Hi, we want our own standard-size metal-gear hobby servo for the web shop. Our customers build robot arms, walkers and models. What comes back today is stripped gears, motors burnt out in jammed joints, and sloppy horns, and every return eats the margin on five sales. Plan on 50,000 a year at about €7 each, packed. I'd like a customer to reach the gears with just a screwdriver. It travels in a thin box, so it has to survive being dropped by the courier. Use is indoors, dusty but dry.

It must fit the brackets people already own: a 41 x 20.5 mm opening, four M4 screws on a 49.5 x 10 mm pattern, and the shaft 10 mm off the middle, toward the lead. Keep it within 54.5 mm over the mounting ears, 20 mm wide and 47.5 mm from base to shaft end, with the shaft end 19 mm above the underside of the ears. Horns are the usual 25-tooth, 5.9 mm spline with an M3 screw, 20 mm long or more. It needs a three-way 2.54 mm servo plug on at least 280 mm of lead, takes 4.8 to 7.2 V, and follows 500 to 2,500 µs pulses at 50 Hz. Mass is 70 g, lead included.

At 7.2 V I want 180° of travel, 375°/s unloaded, and 1.5 kg lifted at 100 mm for a moment (1.47 N m). The same weight on a 30 mm horn should hold for as long as they like. Play at the horn should stay under 1.5°. The maker is a small gear-cutting and plastics-moulding shop. Their finest hob is module 0.3, and they can't grind a bore under 3 mm.

## Design

## What the horn asks for

- Lift: 1.5 kg x 9.81 x 0.100 m = 1.47 N m, for a moment.
- Hold: the same weight at 30 mm is 0.44 N m, without limit.
- Speed: 375°/s is 62.5 rpm.
- Side load: at full torque a 20 mm horn pushes back with 1.47 / 0.020 = 74 N.
- Jam: about 2.4 A at 7.2 V is 17 W of heat, most of it in a 20 g motor. The electronics must end that, because the user won't.

## One motor, one narrow band of ratios

The case is 20 mm wide. With two 1.2 mm walls, a 17 mm motor is about the largest that fits. A brushed one, 20 mm long, gives 8.5 mN m stalled and 20,500 rpm free at 7.2 V. Lead and bridge take about 0.9 V at stall, which leaves 7.4 mN m. I allow 6% loss per mesh, so four meshes pass 78%.

- Torque needs at least 1.47 / (0.0074 x 0.78) = 255:1.
- Speed allows at most 20,500 / 62.5 = 328:1, before friction.

The train is 9:51, 11:49, 10:35 and 10:33, or 292:1.

## Layouts weighed

| Choice | Option | At the brief's limits | Result |
|---|---|---|---|
| Motor | Lying along the case | Tail, can, nose and pinion take 24.3 mm; beside a 13 mm sensor under the shaft, 22.4 is left | Out |
| | Upright, beside the sensor | Fits under the gears | Chosen |
| Train | Three meshes | An output wheel that fits gives 3.3; two 9:51 meshes on 9 mm centres bring the total to 106:1 | Out |
| | Four meshes on three axes | 292:1 | Chosen |
| Position sensor | Magnet and chip | No wear, but a magnet, a chip and a second small board | Out on cost |
| | Carbon potentiometer, 270° | Covers 190° between stops; wears | Chosen |
| Case | Aluminium | Twice as dense: about 14 g more | Out on mass |
| | Glass-filled nylon | About 14 g for three parts | Chosen |

## Stacking four meshes over the motor

The output axis is fixed at x = 10. The motor stands at x = -10, and one pin between them, at x = -1, carries two gears. The train's second gear turns in line with the motor, on its own short pin. Its wheel is a hollow hat that covers the motor pinion and the small tower holding that pin.

Tooth size follows load. The first two meshes use module 0.3, the finest hob; the third uses 0.4 and the last 0.5. The last tooth force is 1.47 N m / 8.25 mm = 178 N. The gear deck therefore lies 2.1 mm below the case seam, which gives that mesh 5.3 mm of working width. Then 178 / (5.3 x 0.5) = 67 MPa, times about 3.4 for tooth form and root notch, is 230 MPa. Half-hard C360 yields at about 310, or 180 in shear, so it carries a lift. A 1.68 N m jam makes it 263 MPa, too near for repeats: this wheel needs a stronger alloy.

The third wheel is narrower. Its 68 N over 2.4 mm at module 0.4 comes to about 265 MPa, too near the yield of brass for repeated stalls, so this one wheel is 42CrMo4.

The middle pin is a 2 mm hardened roller. With all tooth loads taken as points pulling one way, it sees under 900 MPa, or 1,000 in that jam; hardened bearing steel yields above 1,500.

Pressed in, that pin would trap the first gear, so it slides into a brass seat with a closed floor. The floor takes 0.4 mm, and the roller is made to 15.4 mm instead of the stock 15.8. The fit leaves up to 0.02 mm. Through the two meshes of the third gear that becomes 0.02 x (1 + 2.5 / 7) / 8.25 = 0.0033 rad, or 0.2° at the horn.

## Holding the shaft

Two ball bearings stand 16 mm apart, one above the output wheel and one in the plane of the deck. Stalled on a 20 mm horn, the upper one takes (190 x 8.5 + 74 x 20.8) / 16, about 200 N, against a static rating of 218 N. The lower one takes up to 115 N of 168 N.

The shaft's thinnest section in torsion is the spline root, 5.35 mm with the M3 thread inside: 54 MPa. Shaft, wheel and spline can be one brass turning.

A steel pin in the wheel, 6 mm off axis, meets moulded stops 5° beyond each end of travel. It brings 1.47 / 0.006 = 245 N, so the stops are 3 mm thick and cupped to the pin. Their strength is still to be worked out.

With a full output wheel the servo would weigh 73 g, 3 g too much. The 13 teeth round the stop pin never meet the pinion, so ten of them are milled away down to a 7.2 mm hub; three stay on the 4.6 mm boss that holds the pin. The loaded half is recessed 1.8 mm on both faces. Together this takes out 0.39 cm³ of brass, or 3.3 g. What is left carries the stall:

- Rim: 1.4 mm under the loaded teeth, over 1.2 times their height of 1.125 mm, so their root stress stays at 230 MPa.
- Web: 1.47 / 0.0036 = 408 N at the hub; if only 4 mm of its 1.8 mm thickness takes it, 57 MPa.
- Boss: the stop's 245 N, 1.5 mm above the wheel, press about 470 N on the upper 2.1 mm of the pin's hole. With 1.3 mm of brass beside it, 470 / (2 x 1.3 x 2.1) = 86 MPa in shear.

## Reading the angle without slop

A nylon cross coupling joins shaft and potentiometer. Its jaws are 0.08 mm narrower than the flats they grip, so the reading has no play. It slides, so the shaft's 0.2 mm of end float never reaches the sensor.

## Surviving a jam

The controller, not in the model yet, is to limit current to 2.9 A and cut it to a third after 2 s of stall. Heat falls with the square of current, to between 2 and 3 W. Four transistors in an interlocked bridge drive the motor. Its tags solder straight into the board, so besides the lead only three sensor wires run inside. The lead leaves through a soft grommet that the case screws squeeze onto it.

## Pieces and processes

| Piece | Material | Process, and what it asks |
|---|---|---|
| Top case, middle case, bottom cover | PA6-GF30 | Injection moulded; 0.6° draft, walls mostly 1 to 1.2 mm |
| Output gear | Brass C360 for now; a stronger alloy is to be chosen | Turned and hobbed; the spline is finer than the 0.3 hob can cut, so it needs a cutter of its own, to be agreed with the maker; the wheel's gaps and recesses are milled |
| First and hat wheels, motor pinion | Brass C360 | Turned and hobbed; the wheels' holes are broached |
| Third wheel | 42CrMo4 | The same, bought at its final hardness |
| Three idle pinions | 16MnCr5 | Hobbed, then hardened; bores reamed first, since none can be ground |
| Pin seats, deck seat | Brass C360 | Turned |
| Drive key; grommet | PA6; TPE | Moulded |
| Label | PET | Die cut |
| Board | FR4 | Two layers, reflowed |

Motor, potentiometer, bearings, pins, screws, lead and plug are bought.

## Putting it together, and opening it

1. Press the deck seat, outer pin and lower bearing into the middle case.
2. Screw in the motor, then the potentiometer with its key. Solder the board.
3. Slide the first gear in sideways under the tower's boss, and drop the middle pin through it into its seat.
4. Drop in the output, hat and third gears, and grease them.
5. Lower the top case onto shaft and pins. Two hollow dowels align it.
6. Close the bottom cover over the grommet and drive four long screws from below.

Those four screws also open it. The third, hat and output gears then lift out, in that order. The middle pin pulls out after them, and the first gear slides out sideways.

## Check against the brief

- **Envelope, screw pattern, shaft position:** met; 54.5 x 20 x 47.5 mm, shaft end 19 mm above the ears' underside.
- **Opening:** the 40.2 x 20 body clears it. The grommet stands out 5.3 mm, so the servo is tipped in lead first; to be tried in real brackets.
- **Spline, M3 and plug:** met by design. Lead: met, about 320 mm.
- **Supply and pulses:** planned for, but the board is drawn bare; to be tested.
- **Mass:** not settled, with 0.3 g in hand on two allowances; 68 - 3.3 = 64.7 g with a bare board, plus 4 g of lead and 1 g allowed for the board's parts, is 69.7 g. To be weighed; if it's over, the wheels must lose more brass.
- **Travel:** met, ±90°.
- **Speed:** met on paper if friction takes under 0.8 mN m at the motor; it needs 18,200 of the motor's 20,500 rpm. To be measured.
- **1.47 N m:** met on paper if the train passes 68%. The brass output teeth are the weak spot: contact pressure at stall is estimated at 1,040 MPa, about twice the 1.7 x 310 = 530 MPa at which brass starts to yield, so they will flatten. The stronger alloy must be chosen before release, then tested for life.
- **Holding 0.44 N m:** to be tested for motor temperature.
- **Jam:** the current is to be cut after 2 s; the motor's temperature at the 2 to 3 W left must be worked out and tested.
- **Horns from 20 mm:** met at 1.47 N m, with 8% in hand at the upper bearing; horns under 16 mm overload it. If the train passes the full 78%, a jam reaches 1.68 N m, and a 20 mm horn then brings about 225 N, just over the rating. The shaft stands still then, and a ball bearing at rest may carry about twice its static rating, 2 x 218 = 436 N; to be tested for rough running after repeated jams.
- **Play under 1.5°:** estimated at 1.2° with the axes in place, 0.2° of it from the sliding middle pin. Their tolerances let the last mesh open by 0.13 mm, adding 2 x 0.13 x tan 20° / 8.25 = 0.0115 rad, or 0.7°. That misses, so they must be tightened; to be tested.
- **Screwdriver access:** met; four screws open the case, and all four gears come out by hand.
- **Courier drops:** to be tested.
- **Dust, dry use:** lapped seams, but no seals, and a gap of about 0.15 mm round the shaft, over an unshielded bearing; to be tested, and a seal added if dust gets in.
- **€7 at 50,000 a year:** not costed. The brushed motor, the carbon potentiometer, the brass wheels and the one-piece output gear serve it; the output wheel's milling and stronger alloy, and a middle pin made to length, add to it.

design.py (build123d, millimetres) builds the pieces and their assembly, and ends with product, the parts list, where each made piece names the folder of its shop programs. Its other words: bodies: what moves as one, the first standing still; joins: how the copies of a body hold; joints: a tree, each at 0 in the pose drawn; couples: gears, screws, belts and cables; cables: drawn only; order: each copy with the way it comes from, and how far; show: about six seconds of the product at work; yearly: how many are made in a year; spec: the ratings, loads, sizes and flows of such a product; drives: what moves each axis; tools: tool points with their payload; tolerances: datums, sizes and fits that matter, by piece. Part 1 of 2:

FILE: design.py
"""Standard-size 180 degree servo with a metal spur train.

The pieces are drawn upright: x along the case toward the lead, z along the shaft. Heights count from the
underside of the bottom cover."""
from collections import namedtuple
from math import acos, cos, degrees, pi, radians, sin, tan

from build123d import *


# ---- Case, outside
CASE_L, CASE_W, CASE_R = 40.2, 20.0, 1.3
LOW_SEAM, TOP_SEAM, SEAM_GAP = 10.5, 28.5, 0.1
DRAFT = 0.6
BASE_EDGE_R = 0.8
SHOULDER = [(-CASE_L / 2, 38.0), (-4.0, 40.4), (13.2, 41.5)]  # the arc that the side walls end in
SHOULDER_EDGE_R = 0.45
BEVEL_X, BEVEL_SLOPE = SHOULDER[2][0], 0.52
CROWN_Z, CROWN_FOOT_Z = 42.0, 37.5
CROWN_W, CROWN_FOOT_W = 17.8, 18.6
CROWN_X, CROWN_FOOT_X, CROWN_END_X = -16.4, -18.0, 19.3
CROWN_CORNER_R, CROWN_EDGE_R = 0.9, 0.35
BOSS_Z, BOSS_D, BOSS_ANGLE, BOSS_FOOT_R = 42.9, 11.5, 39, 0.6
GROOVE_X, GROOVE_W, GROOVE_DEPTH = -3.1, 0.5, 0.25
BOW_X, BOW_R, BOW_BLEND_R = -3.7, 3.1, 0.5
LABEL_X, LABEL_L, LABEL_W, LABEL_R, LABEL_T, LABEL_PLAY = -10.0, 11.0, 16.0, 0.7, 0.2, 0.15

# ---- Lugs: the standard servo mounting pattern, 49.5 x 10
LUG_L, LUG_W, LUG_T, LUG_R, LUG_ROOT_R = 54.5, 18.5, 2.8, 2.4, 0.4
LUG_PITCH_X, LUG_PITCH_Y, LUG_HOLE_D, LUG_GAP = 49.5, 10.0, 4.4, 2.5
RIB_T, RIB_END_X, RIB_ROOT_H, RIB_TIP_H, RIB_R = 1.2, 25.7, 2.5, 1.0, 0.35

# ---- Case, inside
WALL, GEAR_WALL, INSIDE_R, LEAD_IN = 1.2, 1.0, 0.3, 0.3
DECK_TOP, DECK_T = 26.4, 1.6  # the gear deck is sunk below the seam, which gives the last mesh its width
DECK_UNDER = DECK_TOP - DECK_T
CEILING = CROWN_Z - WALL
LAP_T, LAP_H, LIP_T, LIP_H, LIP_PLAY = 0.6, 0.5, 0.7, 0.9, 0.1
SCREW_X, SCREW_Y, SCREW_D, CASE_SCREW_L, POT_SCREW_L = 17.7, 7.6, 2.0, 34.0, 6.0
SCREW_SEAT_Z, SCREW_NOTCH_R, SCREW_CLEAR_D, SCREW_PILOT_D = 1.8, 2.15, 2.3, 1.6
COLUMN_R, GEAR_COLUMN_R = 2.1, 1.8
# Two hollow dowels of the top case, round two of the screws, set it to the middle case without play: one in a hole, one in a slot
DOWEL_D, DOWEL_L, DOWEL_GRIP, DOWEL_SLOT_L = 3.0, 1.6, 0.02, 3.2
# Two posts of the middle case key the board by its notches, and the cover's ledges pinch it against them with a crush ridge
POST_X, POST_Y, POST_T, POST_TOOTH_Y, POST_END_Y = 6.5, 6.2, 1.4, 7.55, 8.6
LEDGE_T, LEDGE_RIDGE, LEDGE_CRUSH = 0.9, 0.2, 0.04

# ---- Gear train, 292:1, packed with 0.1 g of lithium EP grease NLGI 2
OUTPUT_X, MIDDLE_X, MOTOR_X = 10.0, -1.0, -10.0
Gear = namedtuple("Gear", "module teeth shift backlash")
PRESSURE_ANGLE = 20
MOTOR_PINION, FIRST_WHEEL = Gear(0.3, 9, 0.4, 0.0), Gear(0.3, 51, -0.4, 0.06)  # module 0.3 is the finest hob
FIRST_PINION, HAT_WHEEL = Gear(0.3, 11, 0.45, 0.01), Gear(0.3, 49, -0.45, 0.05)
HAT_PINION, THIRD_WHEEL = Gear(0.4, 10, 0.4, 0.01), Gear(0.4, 35, -0.4, 0.04)
# The last mesh carries 190 N at stall, 230 MPa at the roots. Only its pinion is shifted, so the brass teeth keep their full thickness;
# the centres add 0.03 of backlash.
THIRD_PINION, OUTPUT_WHEEL = Gear(0.5, 10, 0.45, 0.01), Gear(0.5, 33, 0.0, 0.0)
EDGE = 0.15  # chamfer of the turned pieces
# End play of the idle gears, which the heights under "tolerances" keep between 0.03 and 0.47, and the gap at which wheels pass each other
GEAR_FLOAT, WHEEL_GAP = 0.25, 0.6
HUB = 0.1  # each pinion stands this far out of its wheel, and takes the thrust
FIRST_FACE, HAT_FACE, THIRD_FACE, OUTPUT_FACE = 1.0, 1.5, 2.4, 5.4
HAT_D, HAT_H, HAT_HOLLOW_D, HAT_HOLLOW_H = 10.0, 7.2, 7.8, 5.0
MOTOR_PINION_Z, MOTOR_PINION_L, MOTOR_PINION_BORE = 26.5, 2.0, 1.45
# The outer pin is pressed into the middle case. The middle pin slides into its seat and stands on the floor there, so that the first gear comes out.
# The top case slips over both. The gears' bores are reamed, with 0.01 more for the hardening.
PIN_D, MIDDLE_PIN_L, OUTER_PIN_L = 2.0, 15.4, 9.8
GEAR_BORE, SEAT_BORE, TOWER_BORE = 2.03, 2.01, 1.98
SEAT_D, SEAT_L, SEAT_GRIP = 4.0, 1.75, 0.03  # the brass seats are knurled, and drawn smooth
DECK_SEAT_D, DECK_SEAT_L, DECK_SEAT_FLOOR, SEAT_FLANGE_D, SEAT_FLANGE_T = 4.5, 1.4, 0.4, 6.0, 0.4
TOWER_D, TOWER_END_X, TOWER_ROOF_Z, TOWER_ROOF_T, TOWER_BOSS_D, OUTER_PIN_Z = 7.1, -8.9, 28.9, 1.8, 4.4, 31.0
THIRD_PINION_TOP = 39.0
FIRST_PINION_Z = DECK_TOP + SEAT_FLANGE_T
FIRST_WHEEL_Z = FIRST_PINION_Z + HUB
HAT_WHEEL_Z = FIRST_WHEEL_Z + FIRST_FACE + WHEEL_GAP
HAT_PINION_Z = HAT_WHEEL_Z + HAT_HOLLOW_H - HUB
THIRD_PINION_Z = HAT_WHEEL_Z + HAT_FACE + WHEEL_GAP
THIRD_WHEEL_Z = THIRD_PINION_TOP - HUB - THIRD_FACE
OUTPUT_WHEEL_Z = THIRD_WHEEL_Z - WHEEL_GAP - OUTPUT_FACE
TOP_SEAT_Z = THIRD_PINION_TOP + GEAR_FLOAT
FIRST_PINION_L, HAT_PINION_L, THIRD_PINION_L = THIRD_PINION_Z - FIRST_PINION_Z, THIRD_PINION_TOP - HAT_PINION_Z, THIRD_PINION_TOP - THIRD_PINION_Z
# Each idle pinion's teeth are turned down to a stub, which is pressed into the splined hole of its wheel
Stub = namedtuple("Stub", "d length")
FIRST_STUB, HAT_STUB, THIRD_STUB = Stub(3.6, FIRST_FACE + HUB), Stub(4.3, HAT_H - HAT_HOLLOW_H + HUB), Stub(5.5, THIRD_FACE + HUB)
STUB_GRIP, FLANK_GRIP = 0.015, 0.01  # on the stub's diameter, and on each tooth's thickness; light, so the bore keeps its play on the pin

# ---- Output: the standard 25-tooth servo spline, with an M3 horn screw
SPLINE_TEETH, SPLINE_D, SPLINE_ROOT_D, SPLINE_LAND = 25, 5.9, 5.35, 0.12
SPLINE_L, SPLINE_FULL_L, SPLINE_CHAMFER, SHAFT_TOP = 3.9, 3.75, 0.4, 47.5
HORN_THREAD, HORN_PITCH, HORN_THREAD_L, HORN_DRILL_L, HORN_SINK_D = 3.0, 0.5, 5.5, 7.0, 3.5
HORN_DRILL_D = HORN_THREAD - HORN_PITCH
TRAVEL, OVERTRAVEL = 90, 5  # the controller's travel each way, and the way on to the stops
SHAFT_HOLE_D = 6.3
# The bearings stand 16 apart. Stalled on a horn of 20, the upper one carries 200 N (static rating 218) and the lower one 115 N (168)
Bearing = namedtuple("Bearing", "bore outside width")
UPPER_BEARING, UPPER_BEARING_Z = Bearing(6.0, 10.0, 2.5), 39.5
LOWER_BEARING, LOWER_BEARING_Z = Bearing(5.0, 9.0, 3.0), 23.3
BEARING_GRIP, JOURNAL_PLAY, END_PLAY, OUTPUT_FLOAT = 0.06, 0.01, 0.1, 0.2  # both bearings are pressed into the case, and the output gear slips into them
COLLAR_D, NECK_D, UPPER_RELIEF_D, LOWER_RELIEF_D, RELIEF_H, WHEEL_ROOM = 7.0, 5.7, 8.4, 7.8, 0.3, 0.3
# The drive key is a cross coupling. One pair of jaws springs onto the gear's tang and the other onto the potentiometer's blade, with 5 N each,
# so it turns without play, slides on and off with 3 N, and passes neither end float nor offset to the potentiometer
KEY_D, KEY_W, KEY_WEB, KEY_FLATS, KEY_GAP, TANG_D = 5.4, 4.4, 0.8, 2.0, 0.4, 4.4
JAW_H, JAW_T, JAW_GRIP, JAW_RELIEF = 2.2, 0.85, 0.08, 0.08
STOP_R, STOP_PIN_D, STOP_PIN_L, STOP_PIN_BORE, STOP_PIN_OUT = 6.0, 2.0, 6.0, 1.0, 2.4
STOP_T, STOP_CUP, STOP_Z = 3.0, 0.6, THIRD_WHEEL_Z  # each stop is cupped to the pin, which brings 245 N at stall
# To save 3.3 g, the wheel's idle teeth are milled away on both sides of the stop pin's boss, and its loaded half is recessed on both faces
IDLE_TEETH, OUTPUT_HUB_D, STOP_BOSS_W, RIM_BORE, RECESS_H = 13, 7.2, 4.6, 12.4, 1.8

# ---- Motor, potentiometer and board
MOTOR_D, MOTOR_L, MOTOR_SHAFT_D, MOTOR_NOSE_D, MOTOR_NOSE_H, MOTOR_TAIL_H = 17.0, 20.0, 1.5, 5.0, 1.5, 0.8
MOTOR_TAG_Y, MOTOR_TAG_W, MOTOR_TAG_T, MOTOR_TAG_HOLE = 5.5, 1.2, 0.3, 1.5
# The motor is centred by its nose and drawn up to the deck by two screws. A peg in its one vent lets it in one way round only.
NOSE_GRIP, MOTOR_PLAY, MOTOR_HOLE_R, MOTOR_HOLE_L, VENT_D, PEG_D, PEG_H = 0.02, 0.3, 5.5, 2.2, 1.8, 1.4, 1.0
MOTOR_SCREW_D, MOTOR_SCREW_PITCH, MOTOR_SCREW_L, MOTOR_SCREW_CLEAR_D = 1.6, 0.35, 3.0, 1.9
POT_D, POT_H, POT_BUSH_D, POT_BUSH_H, POT_SHAFT_D = 13.0, 5.0, 6.0, 1.2, 3.0
POT_EAR_R, POT_EAR_ANGLE, POT_EAR_T, POT_BOSS_D = 9.0, 145, 0.6, 4.2
POT_Z, POT_TAG_Y, POT_TAG_L, POT_PITCH = 16.0, -4.5, 1.5, 2.2
PILOT_PLAY = 0.1
BOARD_L, BOARD_W, BOARD_T, BOARD_CORNER, BOARD_Z = 36.8, 16.6, 1.0, 5.0, 4.4
BOARD_NOTCH_W, BOARD_NOTCH_Y, BOARD_TAIL_HOLE = 1.2, 7.8, 5.4
LEAD_PAD_X, LEAD_PAD_PITCH, POT_PAD_X, POT_PAD_Y, WIRE_HOLE = 13.0, 2.4, 11.0, -6.5, 0.8

# ---- Grommet, lead and plug
GROMMET_Z, NOTCH_LEAN = 7.9, 3
GROMMET_NECK, GROMMET_FLANGE, GROMMET_FLANGE_T = (5.2, 3.2), (6.8, 4.5), 1.0
GROMMET_ROOT, GROMMET_TIP, GROMMET_L = (6.0, 3.8), (4.7, 2.5), 5.3
CORE_D, SENSOR_WIRE_D = 1.2, 0.8
NECK_SQUEEZE, LEAD_GRIP = 0.4, 0.1  # the case screws squeeze the grommet's neck onto the lead
NOTCH_FLOOR, NOTCH_ROOF = (GROMMET_Z + k * (GROMMET_NECK[1] - NECK_SQUEEZE) / 2 for k in (-1, 1))
LEAD_SLOT = (3 * CORE_D - LEAD_GRIP, CORE_D - LEAD_GRIP)
# JR servo socket: three ways at 2.54 for 0.64 square pins
PLUG_L, PLUG_W, PLUG_T, PLUG_NOSE_L, PLUG_NOSE_W, PLUG_PITCH = 15.0, 8.4, 2.6, 9.0, 7.9, 2.54
PLUG_CELL, PLUG_FRONT, PLUG_MOUTH = 1.8, 0.8, 1.0  # cells
PLUG_WINDOW_Y, PLUG_WINDOW_L, PLUG_SLIT, PLUG_FUNNEL = 3.8, 2.4, 0.3, 0.35
CONTACT_L, CONTACT_BOX_L, CONTACT_T = 12.5, 5.3, 0.2  # inside the plug
PLUG_PLACE = Pos(41.6, -33.2, 0) * Rot(0, 0, -10)

BASE = (Align.CENTER, Align.CENTER, Align.MIN)
HANG = (Align.CENTER, Align.CENTER, Align.MAX)
CORNERS = [(i * SCREW_X, j * SCREW_Y) for i in (-1, 1) for j in (-1, 1)]
DOWELS = [(k * SCREW_X, SCREW_Y) for k in (1, -1)]
POT_SCREW_AT = (OUTPUT_X + POT_EAR_R * cos(radians(POT_EAR_ANGLE)), POT_EAR_R * sin(radians(POT_EAR_ANGLE)))
MOTOR_SCREWS = [(MOTOR_X, k * MOTOR_HOLE_R) for k in (-1, 1)]
MOTOR_PADS = [(MOTOR_X, k * MOTOR_TAG_Y) for k in (-1, 1)]
LEAD_PADS = [(LEAD_PAD_X, k * LEAD_PAD_PITCH) for k in (-1, 0, 1)]
POT_PADS = [(POT_PAD_X + k * POT_PITCH, POT_PAD_Y) for k in (-1, 0, 1)]
KEY_Z = LOWER_BEARING_Z - KEY_GAP - JAW_H - KEY_WEB / 2
# Heights on the output gear, from the underside of its wheel
OUTPUT_L, COLLAR_H = SHAFT_TOP - OUTPUT_WHEEL_Z, UPPER_BEARING_Z - OUTPUT_FLOAT - OUTPUT_WHEEL_Z
NECK_Z, TANG_ROOT_Z = LOWER_BEARING_Z + LOWER_BEARING.width - OUTPUT_WHEEL_Z, LOWER_BEARING_Z - OUTPUT_WHEEL_Z
TANG_Z = TANG_ROOT_Z - JAW_H
JOURNAL_D, LOWER_JOURNAL_D = UPPER_BEARING.bore - JOURNAL_PLAY, LOWER_BEARING.bore - JOURNAL_PLAY


def level(z):
    return Plane.XY.offset(z)


def screw_places():
    return GridLocations(2 * SCREW_X, 2 * SCREW_Y, 2, 2)


def lean(height):
    """What the draft takes off over that height."""
    return height * tan(radians(DRAFT))


def bevel_z(x, top):
    return top - BEVEL_SLOPE * (x - BEVEL_X)


def case_plan(inset=0.0, column_r=None):
    """The case's outline, set in by `inset`, less the four screw columns if their radius is given."""
    with BuildSketch() as plan:
        RectangleRounded(CASE_L - 2 * inset, CASE_W - 2 * inset, max(CASE_R - inset, 0.2))
        if column_r:
            add(corner_plan(column_r), mode=Mode.SUBTRACT)
            fillet([v for v in plan.vertices() if abs(v.X) > SCREW_X + 1 or abs(v.Y) > SCREW_Y + 1], INSIDE_R + 0.3)
    return plan.sketch


def drafted(plan, start, end, angle=DRAFT):
    """A prism from `plan` at the height `start` to the height `end`, which narrows by the draft."""
    with BuildPart() as prism:
        extrude(level(start) * plan, end - start, dir=(0, 0, 1))
        sides = [face for face in prism.faces() if face.bounding_box().size.Z > 0.1]
        draft(sides, Plane((0, 0, start), z_dir=(0, 0, end - start)), angle)
    return prism.part


def corner_plan(radius):
    """Four patches that reach from the case's corners to `radius` past the screws."""
    with BuildSketch() as plan:
        with GridLocations(CASE_L, CASE_W, 2, 2):
            RectangleRounded(CASE_L - 2 * (SCREW_X - radius), CASE_W - 2 * (SCREW_Y - radius), radius)
    return plan.sketch


def notch(bottom, play=0.0):
    """End view of the grommet's notch in the bottom cover, from the height `bottom` up."""
    side = [(GROMMET_NECK[0] / 2 - play + (z - NOTCH_FLOOR) * tan(radians(NOTCH_LEAN)), z) for z in (bottom, LOW_SEAM + LAP_H)]
    with BuildSketch(Plane.YZ.offset(CASE_L / 2 - play)) as end:
        Polygon(*side, *[(-y, z) for y, z in side[::-1]], align=None)
    return end.sketch


def above_shoulder(drop=0.0):
    """Side view of what lies above the top case's curved shoulder, lowered by `drop`."""
    arc = [(x, z - drop) for x, z in SHOULDER]
    with BuildSketch(Plane.XZ) as side:
        with BuildLine():
            ThreePointArc(*arc)
            Polyline(arc[2], (CASE_L / 2, bevel_z(CASE_L / 2, arc[2][1])), (CASE_L / 2, BOSS_Z), (-CASE_L / 2, BOSS_Z), arc[0])
        make_face()
    return side.sketch


def crown(inset=0.0):
    """The raised deck of the top case, or with `inset` the room under it."""
    top, foot, end = CROWN_Z - inset, CROWN_FOOT_Z - 1.5 * inset, CROWN_END_X - inset
    half, half_foot = CROWN_W / 2 - inset, CROWN_FOOT_W / 2 - inset
    with BuildPart() as deck:
        with BuildSketch(Plane.XZ):
            Polygon((CROWN_FOOT_X + inset, foot), (end + 0.1, foot), (end, bevel_z(end, top)), (BEVEL_X, top), (CROWN_X + inset, top), align=None)
        extrude(amount=CASE_W / 2, both=True)
        with BuildSketch(Plane.YZ):
            Polygon((-half_foot, foot), (half_foot, foot), (half, top), (-half, top), align=None)
        extrude(amount=CASE_L / 2, both=True, mode=Mode.INTERSECT)
        fillet([e for e in deck.edges() if e.center().X < CROWN_X + inset and e.bounding_box().size.Z > 1], CROWN_CORNER_R)
        ridges = [e for e in deck.edges() if e.center().Z > foot + 0.1 and (e.center().X > 0 or e.bounding_box().size.Z < 1)]
        fillet(ridges, CROWN_EDGE_R)
    return deck.part


def gear_room():
    """The hollow of the top case, with the columns, bosses and stops that stand in it."""
    with BuildPart() as room:
        Box(CASE_L, CASE_W, CEILING, align=BASE)
        extrude(above_shoulder(WALL), CASE_W, both=True, mode=Mode.SUBTRACT)
        add(crown(WALL))
        add(drafted(case_plan(GEAR_WALL, GEAR_COLUMN_R), TOP_SEAM, CEILING), mode=Mode.INTERSECT)
        with BuildSketch(level(TOP_SEAM)):
            with Locations((OUTPUT_X, 0)):
                Circle(tip_d(OUTPUT_WHEEL) / 2 + WHEEL_ROOM + lean(STOP_Z - TOP_SEAM))
        extrude(amount=STOP_Z - TOP_SEAM, taper=DRAFT)
        with BuildSketch(level(CEILING)):
            with Locations((MIDDLE_X, 0), (MOTOR_X, 0)):
                Circle(SEAT_D / 2 + WALL)
        extrude(amount=TOP_SEAT_Z - CEILING, taper=2, mode=Mode.SUBTRACT)
        with BuildSketch(level(CEILING)):
            with Locations((OUTPUT_X, 0)):
                Circle(UPPER_BEARING.outside / 2 + WALL)
        extrude(amount=UPPER_BEARING_Z - CEILING, taper=2, mode=Mode.SUBTRACT)
        pin_x, pin_y = polar(STOP_R, radians(TRAVEL + OVERTRAVEL))
        with BuildSketch(level(CEILING)):
            with Locations((OUTPUT_X + pin_x - STOP_PIN_D / 2 + STOP_CUP, UPPER_BEARING.outside / 2 + 0.1)):
                Rectangle(STOP_T + STOP_CUP, CASE_W / 4, align=(Align.MAX, Align.MIN))
            with Locations((OUTPUT_X + pin_x, pin_y)):
                Circle(STOP_PIN_D / 2, mode=Mode.SUBTRACT)
            mirror(about=Plane.XZ)
        extrude(amount=STOP_Z - CEILING, taper=DRAFT, mode=Mode.SUBTRACT)
    return room.part


def lug_rib():
    """The rib on the lug toward +x, with its back rounded."""
    lug_top, root_x = TOP_SEAM + LUG_T, CASE_L / 2 - WALL / 2
    with BuildPart() as rib:
        with BuildSketch(Plane.XZ):
            Polygon((root_x, TOP_SEAM), (RIB_END_X, TOP_SEAM), (RIB_END_X - 0.2, lug_top + RIB_TIP_H), (root_x, lug_top + RIB_ROOT_H), align=None)
        extrude(amount=RIB_T / 2, both=True)
        fillet([e for e in rib.edges() if e.center().X > root_x + 0.1 and e.center().Z > TOP_SEAM + 0.1], RIB_R)
    return rib.part


def make_top_case():
    lug_top = TOP_SEAM + LUG_T
    cone_h = BOSS_Z - bevel_z(CROWN_END_X, CROWN_Z)
    with BuildPart() as case:
        add(drafted(case_plan(), TOP_SEAM, CROWN_Z))
        extrude(above_shoulder(), CASE_W, both=True, mode=Mode.SUBTRACT)
        fillet([e for e in case.edges() if e.bounding_box().min.Z > lug_top and e.bounding_box().size.Y < CASE_W - 1], SHOULDER_EDGE_R)
        add(crown())
        with Locations((OUTPUT_X, 0, BOSS_Z)):
            Cone(BOSS_D / 2 + cone_h * tan(radians(BOSS_ANGLE)), BOSS_D / 2, cone_h, rotation=(0, 0, 180), align=HANG)
        cone = case.faces(Select.LAST).filter_by(GeomType.CONE).sort_by(SortBy.AREA)[-1]
        fillet([e for e in cone.edges() if e.center().Z < BOSS_Z - 0.1 and e.geom_type != GeomType.LINE], BOSS_FOOT_R)
        fillet(case.edges().sort_by(Axis.Z)[-1], CROWN_EDGE_R)
        # Lugs with open holes, and their ribs
        with BuildSketch(level(TOP_SEAM)):
            RectangleRounded(LUG_L, LUG_W, LUG_R)
            with GridLocations(LUG_PITCH_X, LUG_PITCH_Y, 2, 2):
                Circle(LUG_HOLE_D / 2, mode=Mode.SUBTRACT)
            with GridLocations(LUG_L, LUG_PITCH_Y, 2, 2):
                Rectangle(LUG_L - LUG_PITCH_X, LUG_GAP, mode=Mode.SUBTRACT)
        extrude(amount=LUG_T, taper=DRAFT)
        with BuildSketch(Plane.XZ):  # blend at the lugs' roots
            with Locations((CASE_L / 2 - lean(LUG_T + LUG_ROOT_R), lug_top)):
                Rectangle(LUG_ROOT_R, LUG_ROOT_R, align=Align.MIN)
                with Locations((LUG_ROOT_R, LUG_ROOT_R)):
                    Circle(LUG_ROOT_R, mode=Mode.SUBTRACT)
            mirror(about=Plane.YZ)
        extrude(amount=CASE_W / 2 - CASE_R, both=True)
        add([lug_rib(), lug_rib().mirror(Plane.YZ)])
        # Bowed groove across the deck, and the label's recess
        with BuildSketch(level(CROWN_Z)) as groove:
            with Locations((GROOVE_X, 0)):
                Rectangle(GROOVE_W, CROWN_FOOT_W)
            with Locations((BOW_X, 0)):
                Circle(BOW_R + GROOVE_W / 2)
                Circle(BOW_R - GROOVE_W / 2, mode=Mode.SUBTRACT)
            split(bisect_by=Plane.YZ.offset(GROOVE_X - GROOVE_W / 2))
            fillet([v for v in groove.vertices() if BOW_R < abs(v.Y) < BOW_R + GROOVE_W], BOW_BLEND_R)
            fillet([v for v in groove.vertices() if BOW_R - GROOVE_W < abs(v.Y) < BOW_R], BOW_BLEND_R + GROOVE_W)
        extrude(amount=-GROOVE_DEPTH, mode=Mode.SUBTRACT)
        with BuildSketch(level(CROWN_Z)):
            with Locations((LABEL_X, 0)):
                RectangleRounded(LABEL_L + 2 * LABEL_PLAY, LABEL_W + 2 * LABEL_PLAY, LABEL_R + LABEL_PLAY)
        extrude(amount=-LABEL_T, mode=Mode.SUBTRACT)
        # Gear room, bearing seat, sockets of the pin seats, dowels and screw pilots
        add(gear_room(), mode=Mode.SUBTRACT)
        seat_r = (UPPER_BEARING.outside - BEARING_GRIP) / 2
        with Locations((OUTPUT_X, 0, UPPER_BEARING_Z)):
            Cylinder(seat_r, UPPER_BEARING.width, align=BASE, mode=Mode.SUBTRACT)
            Cone(seat_r + EDGE, seat_r, LEAD_IN, align=BASE, mode=Mode.SUBTRACT)
            Cylinder(UPPER_RELIEF_D / 2, UPPER_BEARING.width + END_PLAY, align=BASE, mode=Mode.SUBTRACT)
            Cylinder(SHAFT_HOLE_D / 2, BOSS_Z - UPPER_BEARING_Z, align=BASE, mode=Mode.SUBTRACT)
        with Locations((MIDDLE_X, 0, TOP_SEAT_Z), (MOTOR_X, 0, TOP_SEAT_Z)):
            Cylinder((SEAT_D - SEAT_GRIP) / 2, SEAT_L, align=BASE, mode=Mode.SUBTRACT)
        with Locations(*[(x, y, TOP_SEAM) for x, y in DOWELS]):
            Cylinder(DOWEL_D / 2, DOWEL_L, align=HANG)
        chamfer(case.edges().group_by(Axis.Z)[0], LEAD_IN)
        for x, y in CORNERS:
            mouth = TOP_SEAM - DOWEL_L * ((x, y) in DOWELS)
            depth = (SHOULDER[0][1] if x < 0 else bevel_z(x + SCREW_PILOT_D / 2, SHOULDER[2][1])) - GEAR_WALL - mouth
            with Locations((x, y, mouth)):
                Cone(SCREW_PILOT_D / 2, SCREW_PILOT_D / 2 - lean(depth), depth, align=BASE, mode=Mode.SUBTRACT)
                Cone(SCREW_D / 2, SCREW_PILOT_D / 2 - 0.1, 0.6, align=BASE, mode=Mode.SUBTRACT)
    return case.part


def motor_room():
    """The hollow of the middle case, with what hangs from the deck: the bearing's cup, the potentiometer's seat and the motor's peg."""
    bore_r, depth = (MOTOR_D + MOTOR_PLAY) / 2, DECK_UNDER - LOW_SEAM
    with BuildPart() as room:
        add(drafted(case_plan(WALL, COLUMN_R), LOW_SEAM, DECK_UNDER))
        fillet(room.edges().group_by(Axis.Z)[-1], INSIDE_R)
        with Locations((MOTOR_X, 0, DECK_UNDER)):
            Cone(bore_r + lean(depth) - 0.02, bore_r - 0.02, depth, align=HANG)
        with Locations((MOTOR_X - MOTOR_HOLE_R, 0, DECK_UNDER)):
            Cone(PEG_D / 2 - EDGE, PEG_D / 2, PEG_H, align=HANG, mode=Mode.SUBTRACT)
        with BuildSketch(level(DECK_UNDER)):
            with Locations((OUTPUT_X, 0)):
                Circle(LOWER_BEARING.outside / 2 + WALL)
        extrude(amount=LOWER_BEARING_Z - RELIEF_H - WALL - DECK_UNDER, taper=DRAFT, mode=Mode.SUBTRACT)
        with BuildSketch() as seat:
            with Locations((OUTPUT_X, 0)):
                Circle(POT_BUSH_D / 2 + WALL)
                Rectangle(POT_EAR_R, RIB_T, rotation=POT_EAR_ANGLE, align=(Align.MIN, Align.CENTER))
            with Locations(POT_SCREW_AT):
                Circle(POT_BOSS_D / 2)
        extrude(level(DECK_UNDER) * seat.sketch, POT_Z - DECK_UNDER, taper=DRAFT, mode=Mode.SUBTRACT)
    return room.part


def board_post():
    """A rib of the side wall, which runs on past the rim to a shoulder on the board and a tooth in its notch."""
    tip_z = BOARD_Z - BOARD_T + 2 * END_PLAY
    inner_y, wall_y = POST_Y + lean(DECK_UNDER - BOARD_Z), CASE_W / 2 - LAP_T - END_PLAY
    half_tip, end_y = POST_T / 2 - lean(DECK_UNDER - tip_z), POST_END_Y - lean(LOW_SEAM - tip_z)
    with BuildPart() as post:
        with BuildSketch(Plane.YZ.offset(POST_X)):
            Polygon((POST_Y, DECK_UNDER), (inner_y, BOARD_Z), (POST_TOOTH_Y, BOARD_Z), (POST_TOOTH_Y, tip_z + LEAD_IN), (POST_TOOTH_Y + LEAD_IN, tip_z),
                    (end_y, tip_z), (POST_END_Y, LOW_SEAM + LAP_H), (wall_y, LOW_SEAM + LAP_H), (wall_y, DECK_UNDER), align=None)
        extrude(amount=POST_T, both=True)
        with BuildSketch(Plane.XZ):
            Polygon((POST_X - POST_T / 2, DECK_UNDER), (POST_X - half_tip, tip_z), (POST_X + half_tip, tip_z), (POST_X + POST_T / 2, DECK_UNDER), align=None)
        extrude(amount=CASE_W, both=True, mode=Mode.INTERSECT)
    return post.part


def make_middle_case():
    top_inset = GEAR_WALL + LIP_PLAY
    nose_r, seat_r = (MOTOR_NOSE_D - NOSE_GRIP) / 2, (LOWER_BEARING.outside - BEARING_GRIP) / 2
    bush_r, socket_d, socket_h = (POT_BUSH_D + PILOT_PLAY) / 2, DOWEL_D - DOWEL_GRIP, DOWEL_L + LEAD_IN
    with BuildPart() as case:
        add(drafted(case_plan(), LOW_SEAM, TOP_SEAM))
        add(motor_room(), mode=Mode.SUBTRACT)
        # Rebate for the bottom cover, the tab that shuts the grommet's notch, and the board's posts
        extrude(level(LOW_SEAM) * case_plan(LAP_T), LAP_H, mode=Mode.SUBTRACT)
        extrude(notch(NOTCH_ROOF, LIP_PLAY), WALL - 2 * LIP_PLAY, dir=(-1, 0, 0))
        add([board_post(), board_post().mirror(Plane.XZ)])
        # Lip that keeps the grease in, the well of the gear deck, and the dowels' sockets
        with BuildSketch(level(TOP_SEAM)):
            add(case_plan(top_inset))
            add(corner_plan(COLUMN_R + 0.4), mode=Mode.SUBTRACT)
            add(case_plan(top_inset + LIP_T), mode=Mode.SUBTRACT)
        extrude(amount=LIP_H)
        add(drafted(case_plan(top_inset + LIP_T, COLUMN_R + 0.4), TOP_SEAM, DECK_TOP), mode=Mode.SUBTRACT)
        with BuildSketch(level(TOP_SEAM)):
            with Locations(DOWELS[0]):
                Circle(socket_d / 2)
            with Locations(DOWELS[1]):
                SlotOverall(DOWEL_SLOT_L, socket_d)
        extrude(amount=-socket_h, mode=Mode.SUBTRACT)
        # Hood over the motor pinion, which carries the outer pin
        with BuildSketch(level(DECK_TOP)):
            with Locations((MOTOR_X, 0)):
                Circle(TOWER_D / 2)
            split(bisect_by=Plane.YZ.offset(TOWER_END_X), keep=Keep.BOTTOM)
        extrude(amount=TOWER_ROOF_Z + TOWER_ROOF_T - DECK_TOP, taper=DRAFT)
        with BuildSketch(level(TOWER_ROOF_Z)):
            with Locations((MOTOR_X, 0)):
                Circle(TOWER_BOSS_D / 2)
        extrude(amount=HAT_PINION_Z - TOWER_ROOF_Z, taper=DRAFT)
        with Locations((MOTOR_X, 0, DECK_UNDER)):
            Cylinder(nose_r, DECK_T, align=BASE, mode=Mode.SUBTRACT)
            Cone(nose_r + EDGE, nose_r, EDGE, align=BASE, mode=Mode.SUBTRACT)
        with Locations((MOTOR_X, 0, DECK_TOP)):
            Cone(nose_r, nose_r - EDGE, TOWER_ROOF_Z - DECK_TOP, align=BASE, mode=Mode.SUBTRACT)
        with Locations((MOTOR_X, 0, HAT_PINION_Z)):
            CounterSinkHole(TOWER_BORE / 2, PIN_D / 2 + EDGE, HAT_PINION_Z - OUTER_PIN_Z, 60)
        with Locations((MIDDLE_X, 0, DECK_TOP)):
            Cylinder((DECK_SEAT_D - SEAT_GRIP) / 2, DECK_T, align=HANG, mode=Mode.SUBTRACT)
        # Seat of the lower bearing, in the plane of the deck, and the bore for the drive key and the potentiometer's bush
        with Locations((OUTPUT_X, 0, DECK_TOP)):
            Cylinder(seat_r, DECK_TOP - LOWER_BEARING_Z, align=HANG, mode=Mode.SUBTRACT)
            Cone(seat_r, seat_r + EDGE, LEAD_IN, align=HANG, mode=Mode.SUBTRACT)
        with Locations((OUTPUT_X, 0, LOWER_BEARING_Z)):
            Cylinder(LOWER_RELIEF_D / 2, RELIEF_H, align=HANG, mode=Mode.SUBTRACT)
        with Locations((OUTPUT_X, 0, POT_Z)):
            Cone(bush_r, bush_r - lean(LOWER_BEARING_Z - POT_Z), LOWER_BEARING_Z - POT_Z, align=BASE, mode=Mode.SUBTRACT)
        # Screw holes
        with Locations((*POT_SCREW_AT, POT_Z)):
            Cone(SCREW_PILOT_D / 2, SCREW_PILOT_D / 2 - lean(DECK_UNDER - POT_Z), DECK_UNDER - POT_Z, align=BASE, mode=Mode.SUBTRACT)
        with Locations(*[(x, y, DECK_UNDER) for x, y in MOTOR_SCREWS]):
            Cylinder(MOTOR_SCREW_CLEAR_D / 2, DECK_T, align=BASE, mode=Mode.SUBTRACT)
        with Locations(level(LOW_SEAM)), screw_places():
            Cone(SCREW_CLEAR_D / 2 + 0.12, SCREW_CLEAR_D / 2 - 0.05, TOP_SEAM - LOW_SEAM, align=BASE, mode=Mode.SUBTRACT)
    return case.part


def make_bottom_cover():
    rim, seat = LOW_SEAM - SEAM_GAP, LOW_SEAM + LAP_H
    inner_y, ledge_h = POST_Y + lean(DECK_UNDER - BOARD_Z), BOARD_Z - BOARD_T + LEDGE_CRUSH - WALL
    ledge = [(LEDGE_T / 2, 0), (LEDGE_T / 2, ledge_h - 2 * LEDGE_RIDGE), (LEDGE_RIDGE / 2, ledge_h)]
    with BuildPart() as room:
        add(drafted(case_plan(WALL, COLUMN_R), seat, WALL))
        fillet(room.edges().group_by(Axis.Z)[0], INSIDE_R)
        extrude(level(WALL) * corner_plan(SCREW_NOTCH_R + GEAR_WALL), SCREW_SEAT_Z - 0.2, mode=Mode.SUBTRACT)
        for side in (-1, 1):  # ledges under the board's posts
            with BuildSketch(Plane.XZ.offset(side * inner_y)):
                with Locations((POST_X, WALL)):
                    Polygon(*ledge, *[(-x, z) for x, z in ledge[::-1]], align=None)
            extrude(amount=side * (CASE_W / 2 - inner_y), mode=Mode.SUBTRACT)
    with BuildPart() as cover:
        add(drafted(case_plan(), rim, 0))
        fillet(cover.edges().group_by(Axis.Z)[0], BASE_EDGE_R)
        extrude(level(rim) * case_plan(LAP_T + LIP_PLAY), seat - rim)
        add(room.part, mode=Mode.SUBTRACT)
        extrude(corner_plan(SCREW_NOTCH_R), SCREW_SEAT_Z, mode=Mode.SUBTRACT)
        with Locations(level(SCREW_SEAT_Z)), screw_places():
            Cone(SCREW_CLEAR_D / 2 - 0.05, SCREW_CLEAR_D / 2 + 0.05, seat - SCREW_SEAT_Z, align=BASE, mode=Mode.SUBTRACT)
        extrude(notch(NOTCH_FLOOR), 2 * WALL, dir=(-1, 0, 0), mode=Mode.SUBTRACT)
    return cover.part


def make_grommet():
    """Along z from the case's outer face; the flat lead lies along x."""
    with BuildPart() as grommet:
        with BuildSketch(level(-WALL - END_PLAY)):
            RectangleRounded(*GROMMET_NECK, 0.3)
        extrude(amount=WALL + END_PLAY)
        with BuildSketch(Plane.XY, level(-WALL - END_PLAY - GROMMET_FLANGE_T)):  # flanges
            RectangleRounded(*GROMMET_FLANGE, 0.5)
        extrude(amount=GROMMET_FLANGE_T)
        with BuildSketch(level(GROMMET_FLANGE_T)):
            RectangleRounded(*GROMMET_ROOT, 0.4)
        with BuildSketch(level(GROMMET_L)):
            RectangleRounded(*GROMMET_TIP, 0.4)
        loft(ruled=True)
        with BuildSketch():
            SlotOverall(*LEAD_SLOT)
        extrude(amount=GROMMET_L, both=True, mode=Mode.SUBTRACT)
    return grommet.part


def make_label():
    with BuildPart() as label:
        with BuildSketch():
            RectangleRounded(LABEL_L, LABEL_W, LABEL_R)
        extrude(amount=LABEL_T)
    return label.part


# ---- Gears
def tip_d(gear):
    return gear.module * (gear.teeth + 2 + 2 * gear.shift)


def root_d(gear):
    return gear.module * (gear.teeth - 2.5 + 2 * gear.shift)


def flank(gear, root, tip, backlash):
    """Radius and half the tooth's angle at the root and at three points of the involute."""
    alpha = radians(PRESSURE_ANGLE)
    base = gear.module * gear.teeth / 2 * cos(alpha)
    on_base = (pi / 2 + 2 * gear.shift * tan(alpha) - backlash / gear.module) / gear.teeth + tan(alpha) - alpha
    start = max(base, root / 2)
    radii = [start, start + 0.4 * (tip / 2 - start), tip / 2]
    involute = [(r, on_base - tan(acos(base / r)) + acos(base / r)) for r in radii]
    return [(root / 2, on_base)] * (root / 2 < base) + involute


def polar(r, angle):
    return (r * cos(angle), r * sin(angle))


def toothed(gear):
    """The gear's outline, with a tooth on +x; the tips stand a little over size, for the blank to cut them."""
    # The hob rounds the roots, which are drawn sharp
    side, pitch = flank(gear, root_d(gear), tip_d(gear) + 0.02, gear.backlash), 2 * pi / gear.teeth
    with BuildSketch() as outline:
        with BuildLine():
            for middle in (k * pitch for k in range(gear.teeth)):
                up = [polar(r, middle - half) for r, half in side]
                down = [polar(r, middle + half) for r, half in side]
                for points in (up, down):
                    ThreePointArc(*points[-3:])
                    if len(points) > 3:
                        Line(*points[:2])
                Line(up[-1], down[-1])
                Line(down[0], polar(side[0][0], middle + pitch - side[0][1]))
        make_face()
    return outline.sketch


def spline_hole(pinion, stub):
    """Corners of the broached hole that takes the pinion's stub; it clears the fillets at the roots."""
    side = flank(pinion, root_d(pinion) + pinion.module / 2, stub.d - STUB_GRIP, pinion.backlash + FLANK_GRIP)
    tooth = [(r, -half) for r, half in side] + [(side[-1][0], 0)] + side[::-1]
    return [polar(r, 2 * pi * k / pinion.teeth + turn) for k in range(pinion.teeth) for r, turn in tooth]


def turned(profile):
    """Half section in the xz plane, from (diameter, height) corners."""
    with BuildSketch(Plane.XZ) as section:
        Polygon(*[(d / 2, z) for d, z in profile], align=None)
    return section.sketch


def idle_pinion(gear, length, stub):
    """Stub downward, from z = 0."""
    with BuildPart() as pinion:
        revolve(turned([(GEAR_BORE, 0), (stub.d - 2 * EDGE, 0), (stub.d, EDGE), (stub.d, stub.length), (tip_d(gear), stub.length),
                        (tip_d(gear), length), (GEAR_BORE, length)]), Axis.Z)
        extrude(toothed(gear), length, dir=(0, 0, 1), mode=Mode.INTERSECT)
    return pinion.part


def idle_wheel(gear, profile, pinion, stub):
    height = max(z for _, z in profile)
    with BuildPart() as wheel:
        revolve(turned(profile), Axis.Z)
        extrude(toothed(gear), height, dir=(0, 0, 1), mode=Mode.INTERSECT)
        with BuildSketch():
            Polygon(*spline_hole(pinion, stub), align=None)
        extrude(amount=height, mode=Mode.SUBTRACT)
    return wheel.part


def disc(gear, face):
    return [(0, 0), (tip_d(gear), 0), (tip_d(gear), face), (0, face)]


def make_motor_pinion():
    with BuildPart() as pinion:
        Cylinder(tip_d(MOTOR_PINION) / 2, MOTOR_PINION_L, align=BASE)
        extrude(toothed(MOTOR_PINION), MOTOR_PINION_L, dir=(0, 0, 1), mode=Mode.INTERSECT)
        Hole(MOTOR_PINION_BORE / 2)
    return pinion.part


def make_first_pinion():
    return idle_pinion(FIRST_PINION, FIRST_PINION_L, FIRST_STUB)


def make_hat_pinion():
    return idle_pinion(HAT_PINION, HAT_PINION_L, HAT_STUB)


def make_third_pinion():
    return idle_pinion(THIRD_PINION, THIRD_PINION_L, THIRD_STUB)


def make_first_wheel():
    return idle_wheel(FIRST_WHEEL, disc(FIRST_WHEEL, FIRST_FACE), FIRST_PINION, FIRST_STUB)


def make_third_wheel():
    return idle_wheel(THIRD_WHEEL, disc(THIRD_WHEEL, THIRD_FACE), THIRD_PINION, THIRD_STUB)


def make_hat_wheel():
    profile = [(0, HAT_HOLLOW_H), (HAT_HOLLOW_D, HAT_HOLLOW_H), (HAT_HOLLOW_D, 0), (tip_d(HAT_WHEEL), 0), (tip_d(HAT_WHEEL), HAT_FACE),
               (HAT_D, HAT_FACE), (HAT_D, HAT_H), (0, HAT_H)]
    return idle_wheel(HAT_WHEEL, profile, HAT_PINION, HAT_STUB)


def drill_point(d):
    return d / 2 / tan(radians(59))


def output_stub():
    """(Diameter, height) corners of the output gear, from the end of its tang up to its wheel."""
    return [(TANG_D - 2 * LEAD_IN, TANG_Z), (TANG_D, TANG_Z + LEAD_IN), (TANG_D, TANG_ROOT_Z), (LOWER_JOURNAL_D, TANG_ROOT_Z + LEAD_IN),
            (LOWER_JOURNAL_D, NECK_Z), (NECK_D, NECK_Z), (NECK_D, -LEAD_IN), (NECK_D + 2 * LEAD_IN, 0), (tip_d(OUTPUT_WHEEL), 0)]


def output_shank():
    """The same from the end of its spline down to its wheel."""
    spline_z = OUTPUT_L - SPLINE_L
    return [(SPLINE_D - 2 * SPLINE_CHAMFER, OUTPUT_L), (SPLINE_D, OUTPUT_L - SPLINE_CHAMFER), (SPLINE_D, spline_z), (JOURNAL_D, spline_z - LEAD_IN),
            (JOURNAL_D, COLLAR_H), (COLLAR_D, COLLAR_H), (COLLAR_D, OUTPUT_FACE)]


def make_output_gear():
    """Tang, journals, wheel and spline in one, with the wheel's underside at z = 0."""
    drilled_z = OUTPUT_L - HORN_DRILL_L
    horn_hole = [(HORN_SINK_D, OUTPUT_L), (HORN_THREAD, OUTPUT_L - (HORN_SINK_D - HORN_THREAD) / 2), (HORN_THREAD, OUTPUT_L - HORN_THREAD_L),
                 (HORN_DRILL_D, OUTPUT_L - HORN_THREAD_L), (HORN_DRILL_D, drilled_z), (0, drilled_z - drill_point(HORN_DRILL_D))]
    mouth = pi * SPLINE_D / SPLINE_TEETH - SPLINE_LAND
    reach = tip_d(OUTPUT_WHEEL)
    idle_x, idle_y = polar(reach, pi * IDLE_TEETH / OUTPUT_WHEEL.teeth)
    with BuildPart() as gear:
        revolve(turned([(0, TANG_Z), *output_stub(), (tip_d(OUTPUT_WHEEL), OUTPUT_FACE), *output_shank()[::-1], *horn_hole]), Axis.Z)
        with BuildSketch():
            Circle(tip_d(OUTPUT_WHEEL))
            add(toothed(OUTPUT_WHEEL), mode=Mode.SUBTRACT)
        extrude(amount=OUTPUT_FACE, mode=Mode.SUBTRACT)
        with BuildSketch():  # gaps beside the stop pin; the cutter rounds the corners, here and in the recesses
            Polygon((0, 0), (idle_x, -idle_y), (reach, -idle_y), (reach, idle_y), (idle_x, idle_y), align=None)
            Circle(OUTPUT_HUB_D / 2, mode=Mode.SUBTRACT)
            Rectangle(2 * reach, STOP_BOSS_W, mode=Mode.SUBTRACT)
        extrude(amount=OUTPUT_FACE, mode=Mode.SUBTRACT)
        with BuildSketch(Plane.XY, level(OUTPUT_FACE - RECESS_H)):  # recesses of the loaded half
            Circle(RIM_BORE / 2)
            Circle(OUTPUT_HUB_D / 2, mode=Mode.SUBTRACT)
            Rectangle(reach, reach, align=(Align.MIN, Align.CENTER), mode=Mode.SUBTRACT)
        extrude(amount=RECESS_H, mode=Mode.SUBTRACT)
        with BuildSketch(level(OUTPUT_L - SPLINE_FULL_L)):  # the hob rounds these grooves by 0.04
            with PolarLocations(0, SPLINE_TEETH):
                Polygon((SPLINE_ROOT_D / 2, SPLINE_LAND / 2), (SPLINE_ROOT_D / 2, -SPLINE_LAND / 2), (SPLINE_D / 2, -mouth / 2), (SPLINE_D / 2, mouth / 2), align=None)
        extrude(amount=SPLINE_L, mode=Mode.SUBTRACT)
        with BuildSketch(Plane.XZ):  # flats of the tang, with their lead-in
            Polygon((KEY_FLATS / 2 - LEAD_IN, TANG_Z), (TANG_D, TANG_Z), (TANG_D, TANG_ROOT_Z), (KEY_FLATS / 2, TANG_ROOT_Z), (KEY_FLATS / 2, TANG_Z + LEAD_IN), align=None)
            mirror(about=Plane.YZ)
        extrude(amount=TANG_D, both=True, mode=Mode.SUBTRACT)
        with Locations((STOP_R, 0, OUTPUT_FACE)):
            Hole(STOP_PIN_D / 2, OUTPUT_FACE)
    return gear.part


def make_drive_key():
    """About the middle of its web. It fits either way up."""
    root, lip, top = (KEY_FLATS + JAW_RELIEF) / 2, (KEY_FLATS - JAW_GRIP) / 2, KEY_WEB / 2 + JAW_H
    jaw = [(root, KEY_WEB / 2), (root + JAW_T, KEY_WEB / 2), (root + JAW_T, top), (lip + LEAD_IN, top), (lip, top - LEAD_IN), (lip, top - 2 * LEAD_IN)]
    with BuildPart() as key:
        Cylinder(KEY_D / 2, KEY_WEB)
        for plane in (Plane.XZ, Plane.YZ.rotated((180, 0, 0))):
            with BuildSketch(plane):
                Polygon(*jaw, align=None)
                mirror(about=Plane.YZ)
            extrude(amount=KEY_D / 2, both=True)
        Cylinder(KEY_D / 2, 2 * top, mode=Mode.INTERSECT)
        Box(KEY_W, KEY_D, 2 * top, mode=Mode.INTERSECT)  # flats that keep the gate's mark off the bore
    return key.part


def make_pin_seat():
    """Its mouth is at the top."""
    with BuildPart() as seat:
        revolve(turned([(SEAT_BORE, 0), (SEAT_D - 2 * EDGE, 0), (SEAT_D, EDGE), (SEAT_D, SEAT_L - EDGE), (SEAT_D - 2 * EDGE, SEAT_L),
                        (SEAT_BORE + 2 * EDGE, SEAT_L), (SEAT_BORE, SEAT_L - EDGE)]), Axis.Z)
    return seat.part


def make_deck_seat():
    """Its flange stands on the deck, at z = 0, and carries the first gear; its floor carries the middle pin."""
    floor_z = DECK_SEAT_FLOOR - DECK_SEAT_L
    with BuildPart() as seat:
        revolve(turned([(0, -DECK_SEAT_L), (DECK_SEAT_D - 2 * LEAD_IN, -DECK_SEAT_L), (DECK_SEAT_D, LEAD_IN - DECK_SEAT_L), (DECK_SEAT_D, 0),
                        (SEAT_FLANGE_D, 0), (SEAT_FLANGE_D, SEAT_FLANGE_T), (SEAT_BORE, SEAT_FLANGE_T), (SEAT_BORE, floor_z), (0, floor_z)]), Axis.Z)
    return seat.part


def make_board():
    """The bare board. Its top (z = BOARD_T) carries the parts and faces the bottom cover, so its y is the case's -y."""
    with BuildPart() as board:
        with BuildSketch() as plan:
            Rectangle(BOARD_L, BOARD_W)
            chamfer(plan.vertices(), BOARD_CORNER)
            with Locations((POST_X, 0)), GridLocations(0, 2 * BOARD_NOTCH_Y + BOARD_NOTCH_W, 1, 2):
                SlotCenterToCenter(BOARD_NOTCH_W, BOARD_NOTCH_W, rotation=90, mode=Mode.SUBTRACT)
            with Locations((MOTOR_X, 0)):
                Circle(BOARD_TAIL_HOLE / 2, mode=Mode.SUBTRACT)
            with Locations(*[(x, -y) for x, y in MOTOR_PADS]):
                Circle(MOTOR_TAG_HOLE / 2, mode=Mode.SUBTRACT)
            with Locations(*[(x, -y) for x, y in LEAD_PADS + POT_PADS]):
                Circle(WIRE_HOLE / 2, mode=Mode.SUBTRACT)
        extrude(amount=BOARD_T)
    return board.part


# ---- Bought pieces
def dowel(d, length):
    with BuildPart() as pin:
        Cylinder(d / 2, length, align=BASE)
        chamfer(pin.edges().filter_by(GeomType.CIRCLE), LEAD_IN)
    return pin.part


def make_middle_pin():
    return dowel(PIN_D, MIDDLE_PIN_L)


def make_outer_pin():
    return dowel(PIN_D, OUTER_PIN_L)


def make_stop_pin():
    """A coiled spring pin, drawn as fitted: free, it is 0.15 larger than its drilled hole."""
    with BuildPart() as pin:
        add(dowel(STOP_PIN_D, STOP_PIN_L))
        Hole(STOP_PIN_BORE / 2)
    return pin.part


def inner_ring(bearing):
    with BuildPart() as ring:
        Cylinder(bearing.bore / 2 + (bearing.outside - bearing.bore) / 6, bearing.width, align=BASE)
        Hole(bearing.bore / 2)
    return ring.part


def outer_ring(bearing):
    """With its balls and cage."""
    step = (bearing.outside - bearing.bore) / 3
    shield, land, top = bearing.bore + step + 0.2, bearing.outside - step, bearing.width
    with BuildPart() as ring:
        revolve(turned([(shield, EDGE), (land, EDGE), (land, 0), (bearing.outside, 0), (bearing.outside, top), (land, top),
                        (land, top - EDGE), (shield, top - EDGE)]), Axis.Z)
    return ring.part


def make_upper_inner_ring():
    return inner_ring(UPPER_BEARING)


def make_upper_outer_ring():
    return outer_ring(UPPER_BEARING)


def make_lower_inner_ring():
    return inner_ring(LOWER_BEARING)


def make_lower_outer_ring():
    return outer_ring(LOWER_BEARING)

def make_motor():
    """Front face at z = 0, with two tapped holes and a vent."""
    tag_shoulder = DECK_UNDER - MOTOR_L - BOARD_Z
    with BuildPart() as motor:
        Cylinder(MOTOR_D / 2, MOTOR_L, align=HANG)
        fillet(motor.edges().sort_by(Axis.Z)[-1], 0.6)
        Cylinder(MOTOR_NOSE_D / 2, MOTOR_NOSE_H, align=BASE)
        chamfer(motor.edges().sort_by(Axis.Z)[-1], LEAD_IN)
        with GridLocations(0, 2 * MOTOR_HOLE_R, 1, 2):
            Cylinder(MOTOR_SCREW_D / 2, MOTOR_HOLE_L, align=HANG, mode=Mode.SUBTRACT)
        with Locations((-MOTOR_HOLE_R, 0)):
            Cylinder(VENT_D / 2, MOTOR_HOLE_L, align=HANG, mode=Mode.SUBTRACT)
        with Locations((0, 0, -MOTOR_L)):
            Cylinder(MOTOR_NOSE_D / 2, MOTOR_TAIL_H, align=HANG)
            with GridLocations(0, 2 * MOTOR_TAG_Y, 1, 2):
                Box(2 * MOTOR_TAG_W, 1.2, tag_shoulder, align=HANG)
                Box(MOTOR_TAG_W, MOTOR_TAG_T, tag_shoulder + BOARD_T + 1, align=HANG)
            Cylinder(MOTOR_SHAFT_D / 2 + 0.02, MOTOR_L + MOTOR_NOSE_H, align=BASE, mode=Mode.SUBTRACT)
    return motor.part


def make_motor_shaft():
    with BuildPart() as shaft:
        with Locations((0, 0, -MOTOR_L + END_PLAY)):
            Cylinder(MOTOR_SHAFT_D / 2, MOTOR_PINION_Z + MOTOR_PINION_L - DECK_UNDER + MOTOR_L - END_PLAY, align=BASE)
        chamfer(shaft.edges().sort_by(Axis.Z)[-1], EDGE)
    return shaft.part


def make_potentiometer():
    """Front face at z = 0, with a fixing ear; three tags at the back."""
    with BuildPart() as pot:
        Cylinder(POT_D / 2, POT_H, align=HANG)
        Cylinder(POT_BUSH_D / 2, POT_BUSH_H, align=BASE)
        chamfer(pot.edges().sort_by(Axis.Z)[-1], LEAD_IN)
        with BuildSketch():
            SlotCenterPoint((0, 0), polar(POT_EAR_R, radians(POT_EAR_ANGLE)), POT_BOSS_D)
            split(bisect_by=Plane.YZ, keep=Keep.BOTTOM)
            with PolarLocations(POT_EAR_R, 1, POT_EAR_ANGLE):
                Circle(SCREW_CLEAR_D / 2, mode=Mode.SUBTRACT)
        extrude(amount=-POT_EAR_T)
        with Locations((0, POT_TAG_Y, -POT_H)), GridLocations(POT_PITCH, 0, 3, 1):
            Box(1.0, 0.3, POT_TAG_L, align=HANG)
        with Locations((0, 0, -POT_H + 1)):
            Cylinder(POT_SHAFT_D / 2 + 0.02, POT_H + POT_BUSH_H, align=BASE, mode=Mode.SUBTRACT)
    return pot.part


def make_potentiometer_shaft():
    foot, tip = -POT_H + 1 + END_PLAY, KEY_Z - KEY_WEB / 2 - POT_Z
    with BuildPart() as shaft:
        with Locations((0, 0, foot)):
            Cylinder(POT_SHAFT_D / 2, tip - foot, align=BASE)
        chamfer(shaft.edges().sort_by(Axis.Z)[-1], LEAD_IN)
        with Locations((0, 0, tip)), GridLocations(0, KEY_FLATS + POT_SHAFT_D, 1, 2):
            Box(POT_SHAFT_D, POT_SHAFT_D, JAW_H + KEY_GAP, align=HANG, mode=Mode.SUBTRACT)
    return shaft.part


def make_motor_screw():
    """Pan head with a cross recess; the shank points to -z."""
    head_d, head_h = 2 * MOTOR_SCREW_D, 1.3
    with BuildPart() as screw:
        Cylinder(MOTOR_SCREW_D / 2, MOTOR_SCREW_L, align=HANG)
        chamfer(screw.edges().sort_by(Axis.Z)[0], 0.2)
        Cylinder(head_d / 2, head_h, align=BASE)
        fillet(screw.edges().sort_by(Axis.Z)[-1], 0.7)
        with BuildSketch(level(head_h)):
            Rectangle(1.6, 0.4)
            Rectangle(0.4, 1.6)
        extrude(amount=-0.8, mode=Mode.SUBTRACT)
    return screw.part


def tapping_screw(length):
    """Pan head with a cross recess; the shank points to -z."""
    head_d, head_h, point = 1.9 * SCREW_D, 0.83 * SCREW_D, 0.8 * SCREW_D
    with BuildPart() as screw:
        revolve(turned([(0, -length), (0.2 * SCREW_D, -length), (SCREW_D, point - length), (SCREW_D, 0), (head_d, 0), (head_d, head_h), (0, head_h)]), Axis.Z)
        fillet(screw.edges().sort_by(Axis.Z)[-1], 0.7)
        with BuildSketch(level(head_h)):
            Rectangle(2.0, 0.5)
            Rectangle(0.5, 2.0)
        extrude(amount=-1.0, mode=Mode.SUBTRACT)
    return screw.part


def make_case_screw():
    return tapping_screw(CASE_SCREW_L)


def make_potentiometer_screw():
    return tapping_screw(POT_SCREW_L)


def make_plug_housing():
    """Mouth at y = 0, lying on z = 0, latch tongues upward."""
    roof = (PLUG_T - PLUG_CELL) / 2
    with BuildPart() as plug:
        Box(PLUG_NOSE_W, PLUG_NOSE_L, PLUG_T, align=(Align.CENTER, Align.MIN, Align.MIN))
        chamfer(plug.edges().filter_by(Axis.Y).group_by(Axis.Z)[0], 0.5)  # these two bevels key the plug
        with Locations((0, PLUG_NOSE_L)):
            Box(PLUG_W, PLUG_L - PLUG_NOSE_L, PLUG_T, align=(Align.CENTER, Align.MIN, Align.MIN))
        with Locations((0, 0, PLUG_T / 2)), GridLocations(PLUG_PITCH, 0, 3, 1):
            Box(PLUG_MOUTH, PLUG_L, PLUG_MOUTH, mode=Mode.SUBTRACT)
            with Locations((0, PLUG_FRONT)):
                Box(PLUG_CELL, PLUG_L, PLUG_CELL, align=(Align.CENTER, Align.MIN, Align.CENTER), mode=Mode.SUBTRACT)
        with BuildSketch(Plane.XZ):  # funnels that lead the pins in
            with Locations((0, PLUG_T / 2)), GridLocations(PLUG_PITCH, 0, 3, 1):
                Rectangle(PLUG_MOUTH + 2 * PLUG_FUNNEL, PLUG_MOUTH + 2 * PLUG_FUNNEL)
        extrude(amount=-PLUG_FUNNEL, taper=45, mode=Mode.SUBTRACT)
        with BuildSketch(level(PLUG_T)):
            with Locations((0, PLUG_WINDOW_Y)), GridLocations(PLUG_PITCH, 0, 3, 1):
                Rectangle(PLUG_CELL, PLUG_NOSE_L - PLUG_WINDOW_Y, align=(Align.CENTER, Align.MIN))
                with Locations((0, PLUG_WINDOW_L)):
                    Rectangle(PLUG_CELL - 2 * PLUG_SLIT, PLUG_NOSE_L, align=(Align.CENTER, Align.MIN), mode=Mode.SUBTRACT)
        extrude(amount=-roof, mode=Mode.SUBTRACT)
        with Locations((0, PLUG_WINDOW_Y + PLUG_WINDOW_L, PLUG_T - roof)), GridLocations(PLUG_PITCH, 0, 3, 1):
            Box(PLUG_CELL - 2 * PLUG_SLIT, 0.8, roof, align=(Align.CENTER, Align.MIN, Align.MAX))
    return plug.part


def make_plug_contact():
    """Socket box at y = 0, crimp barrel behind it, about the y axis."""
    side = PLUG_CELL - 0.04
    with BuildPart() as contact:
        Box(side, CONTACT_BOX_L, side, align=(Align.CENTER, Align.MIN, Align.CENTER))
        Box(side - 2 * CONTACT_T, CONTACT_BOX_L, side - 2 * CONTACT_T, align=(Align.CENTER, Align.MIN, Align.CENTER), mode=Mode.SUBTRACT)
        with Locations((0, 0, -side / 2)):
            Box(side / 2, CONTACT_L, CONTACT_T, align=(Align.CENTER, Align.MIN, Align.MIN))
        with BuildSketch(Plane.XZ.offset(-CONTACT_L)):
            Circle(side / 2 - 0.02)
            Circle(CORE_D / 2 + 0.02, mode=Mode.SUBTRACT)
        extrude(amount=4.0)
    return contact.part


# ---- Places
SERVO = Pos(0, 0, CASE_W / 2) * Rot(90, 0, 0)
UP, DOWN = [0, -1, 0], [0, 1, 0]


def at(x, z, turn=0.0, y=0.0):
    return SERVO * Pos(x, y, z) * Rot(0, 0, turn)


def spot(x, y, z):
    return [round(v, 3) for v in (SERVO * Pos(x, y, z)).position]
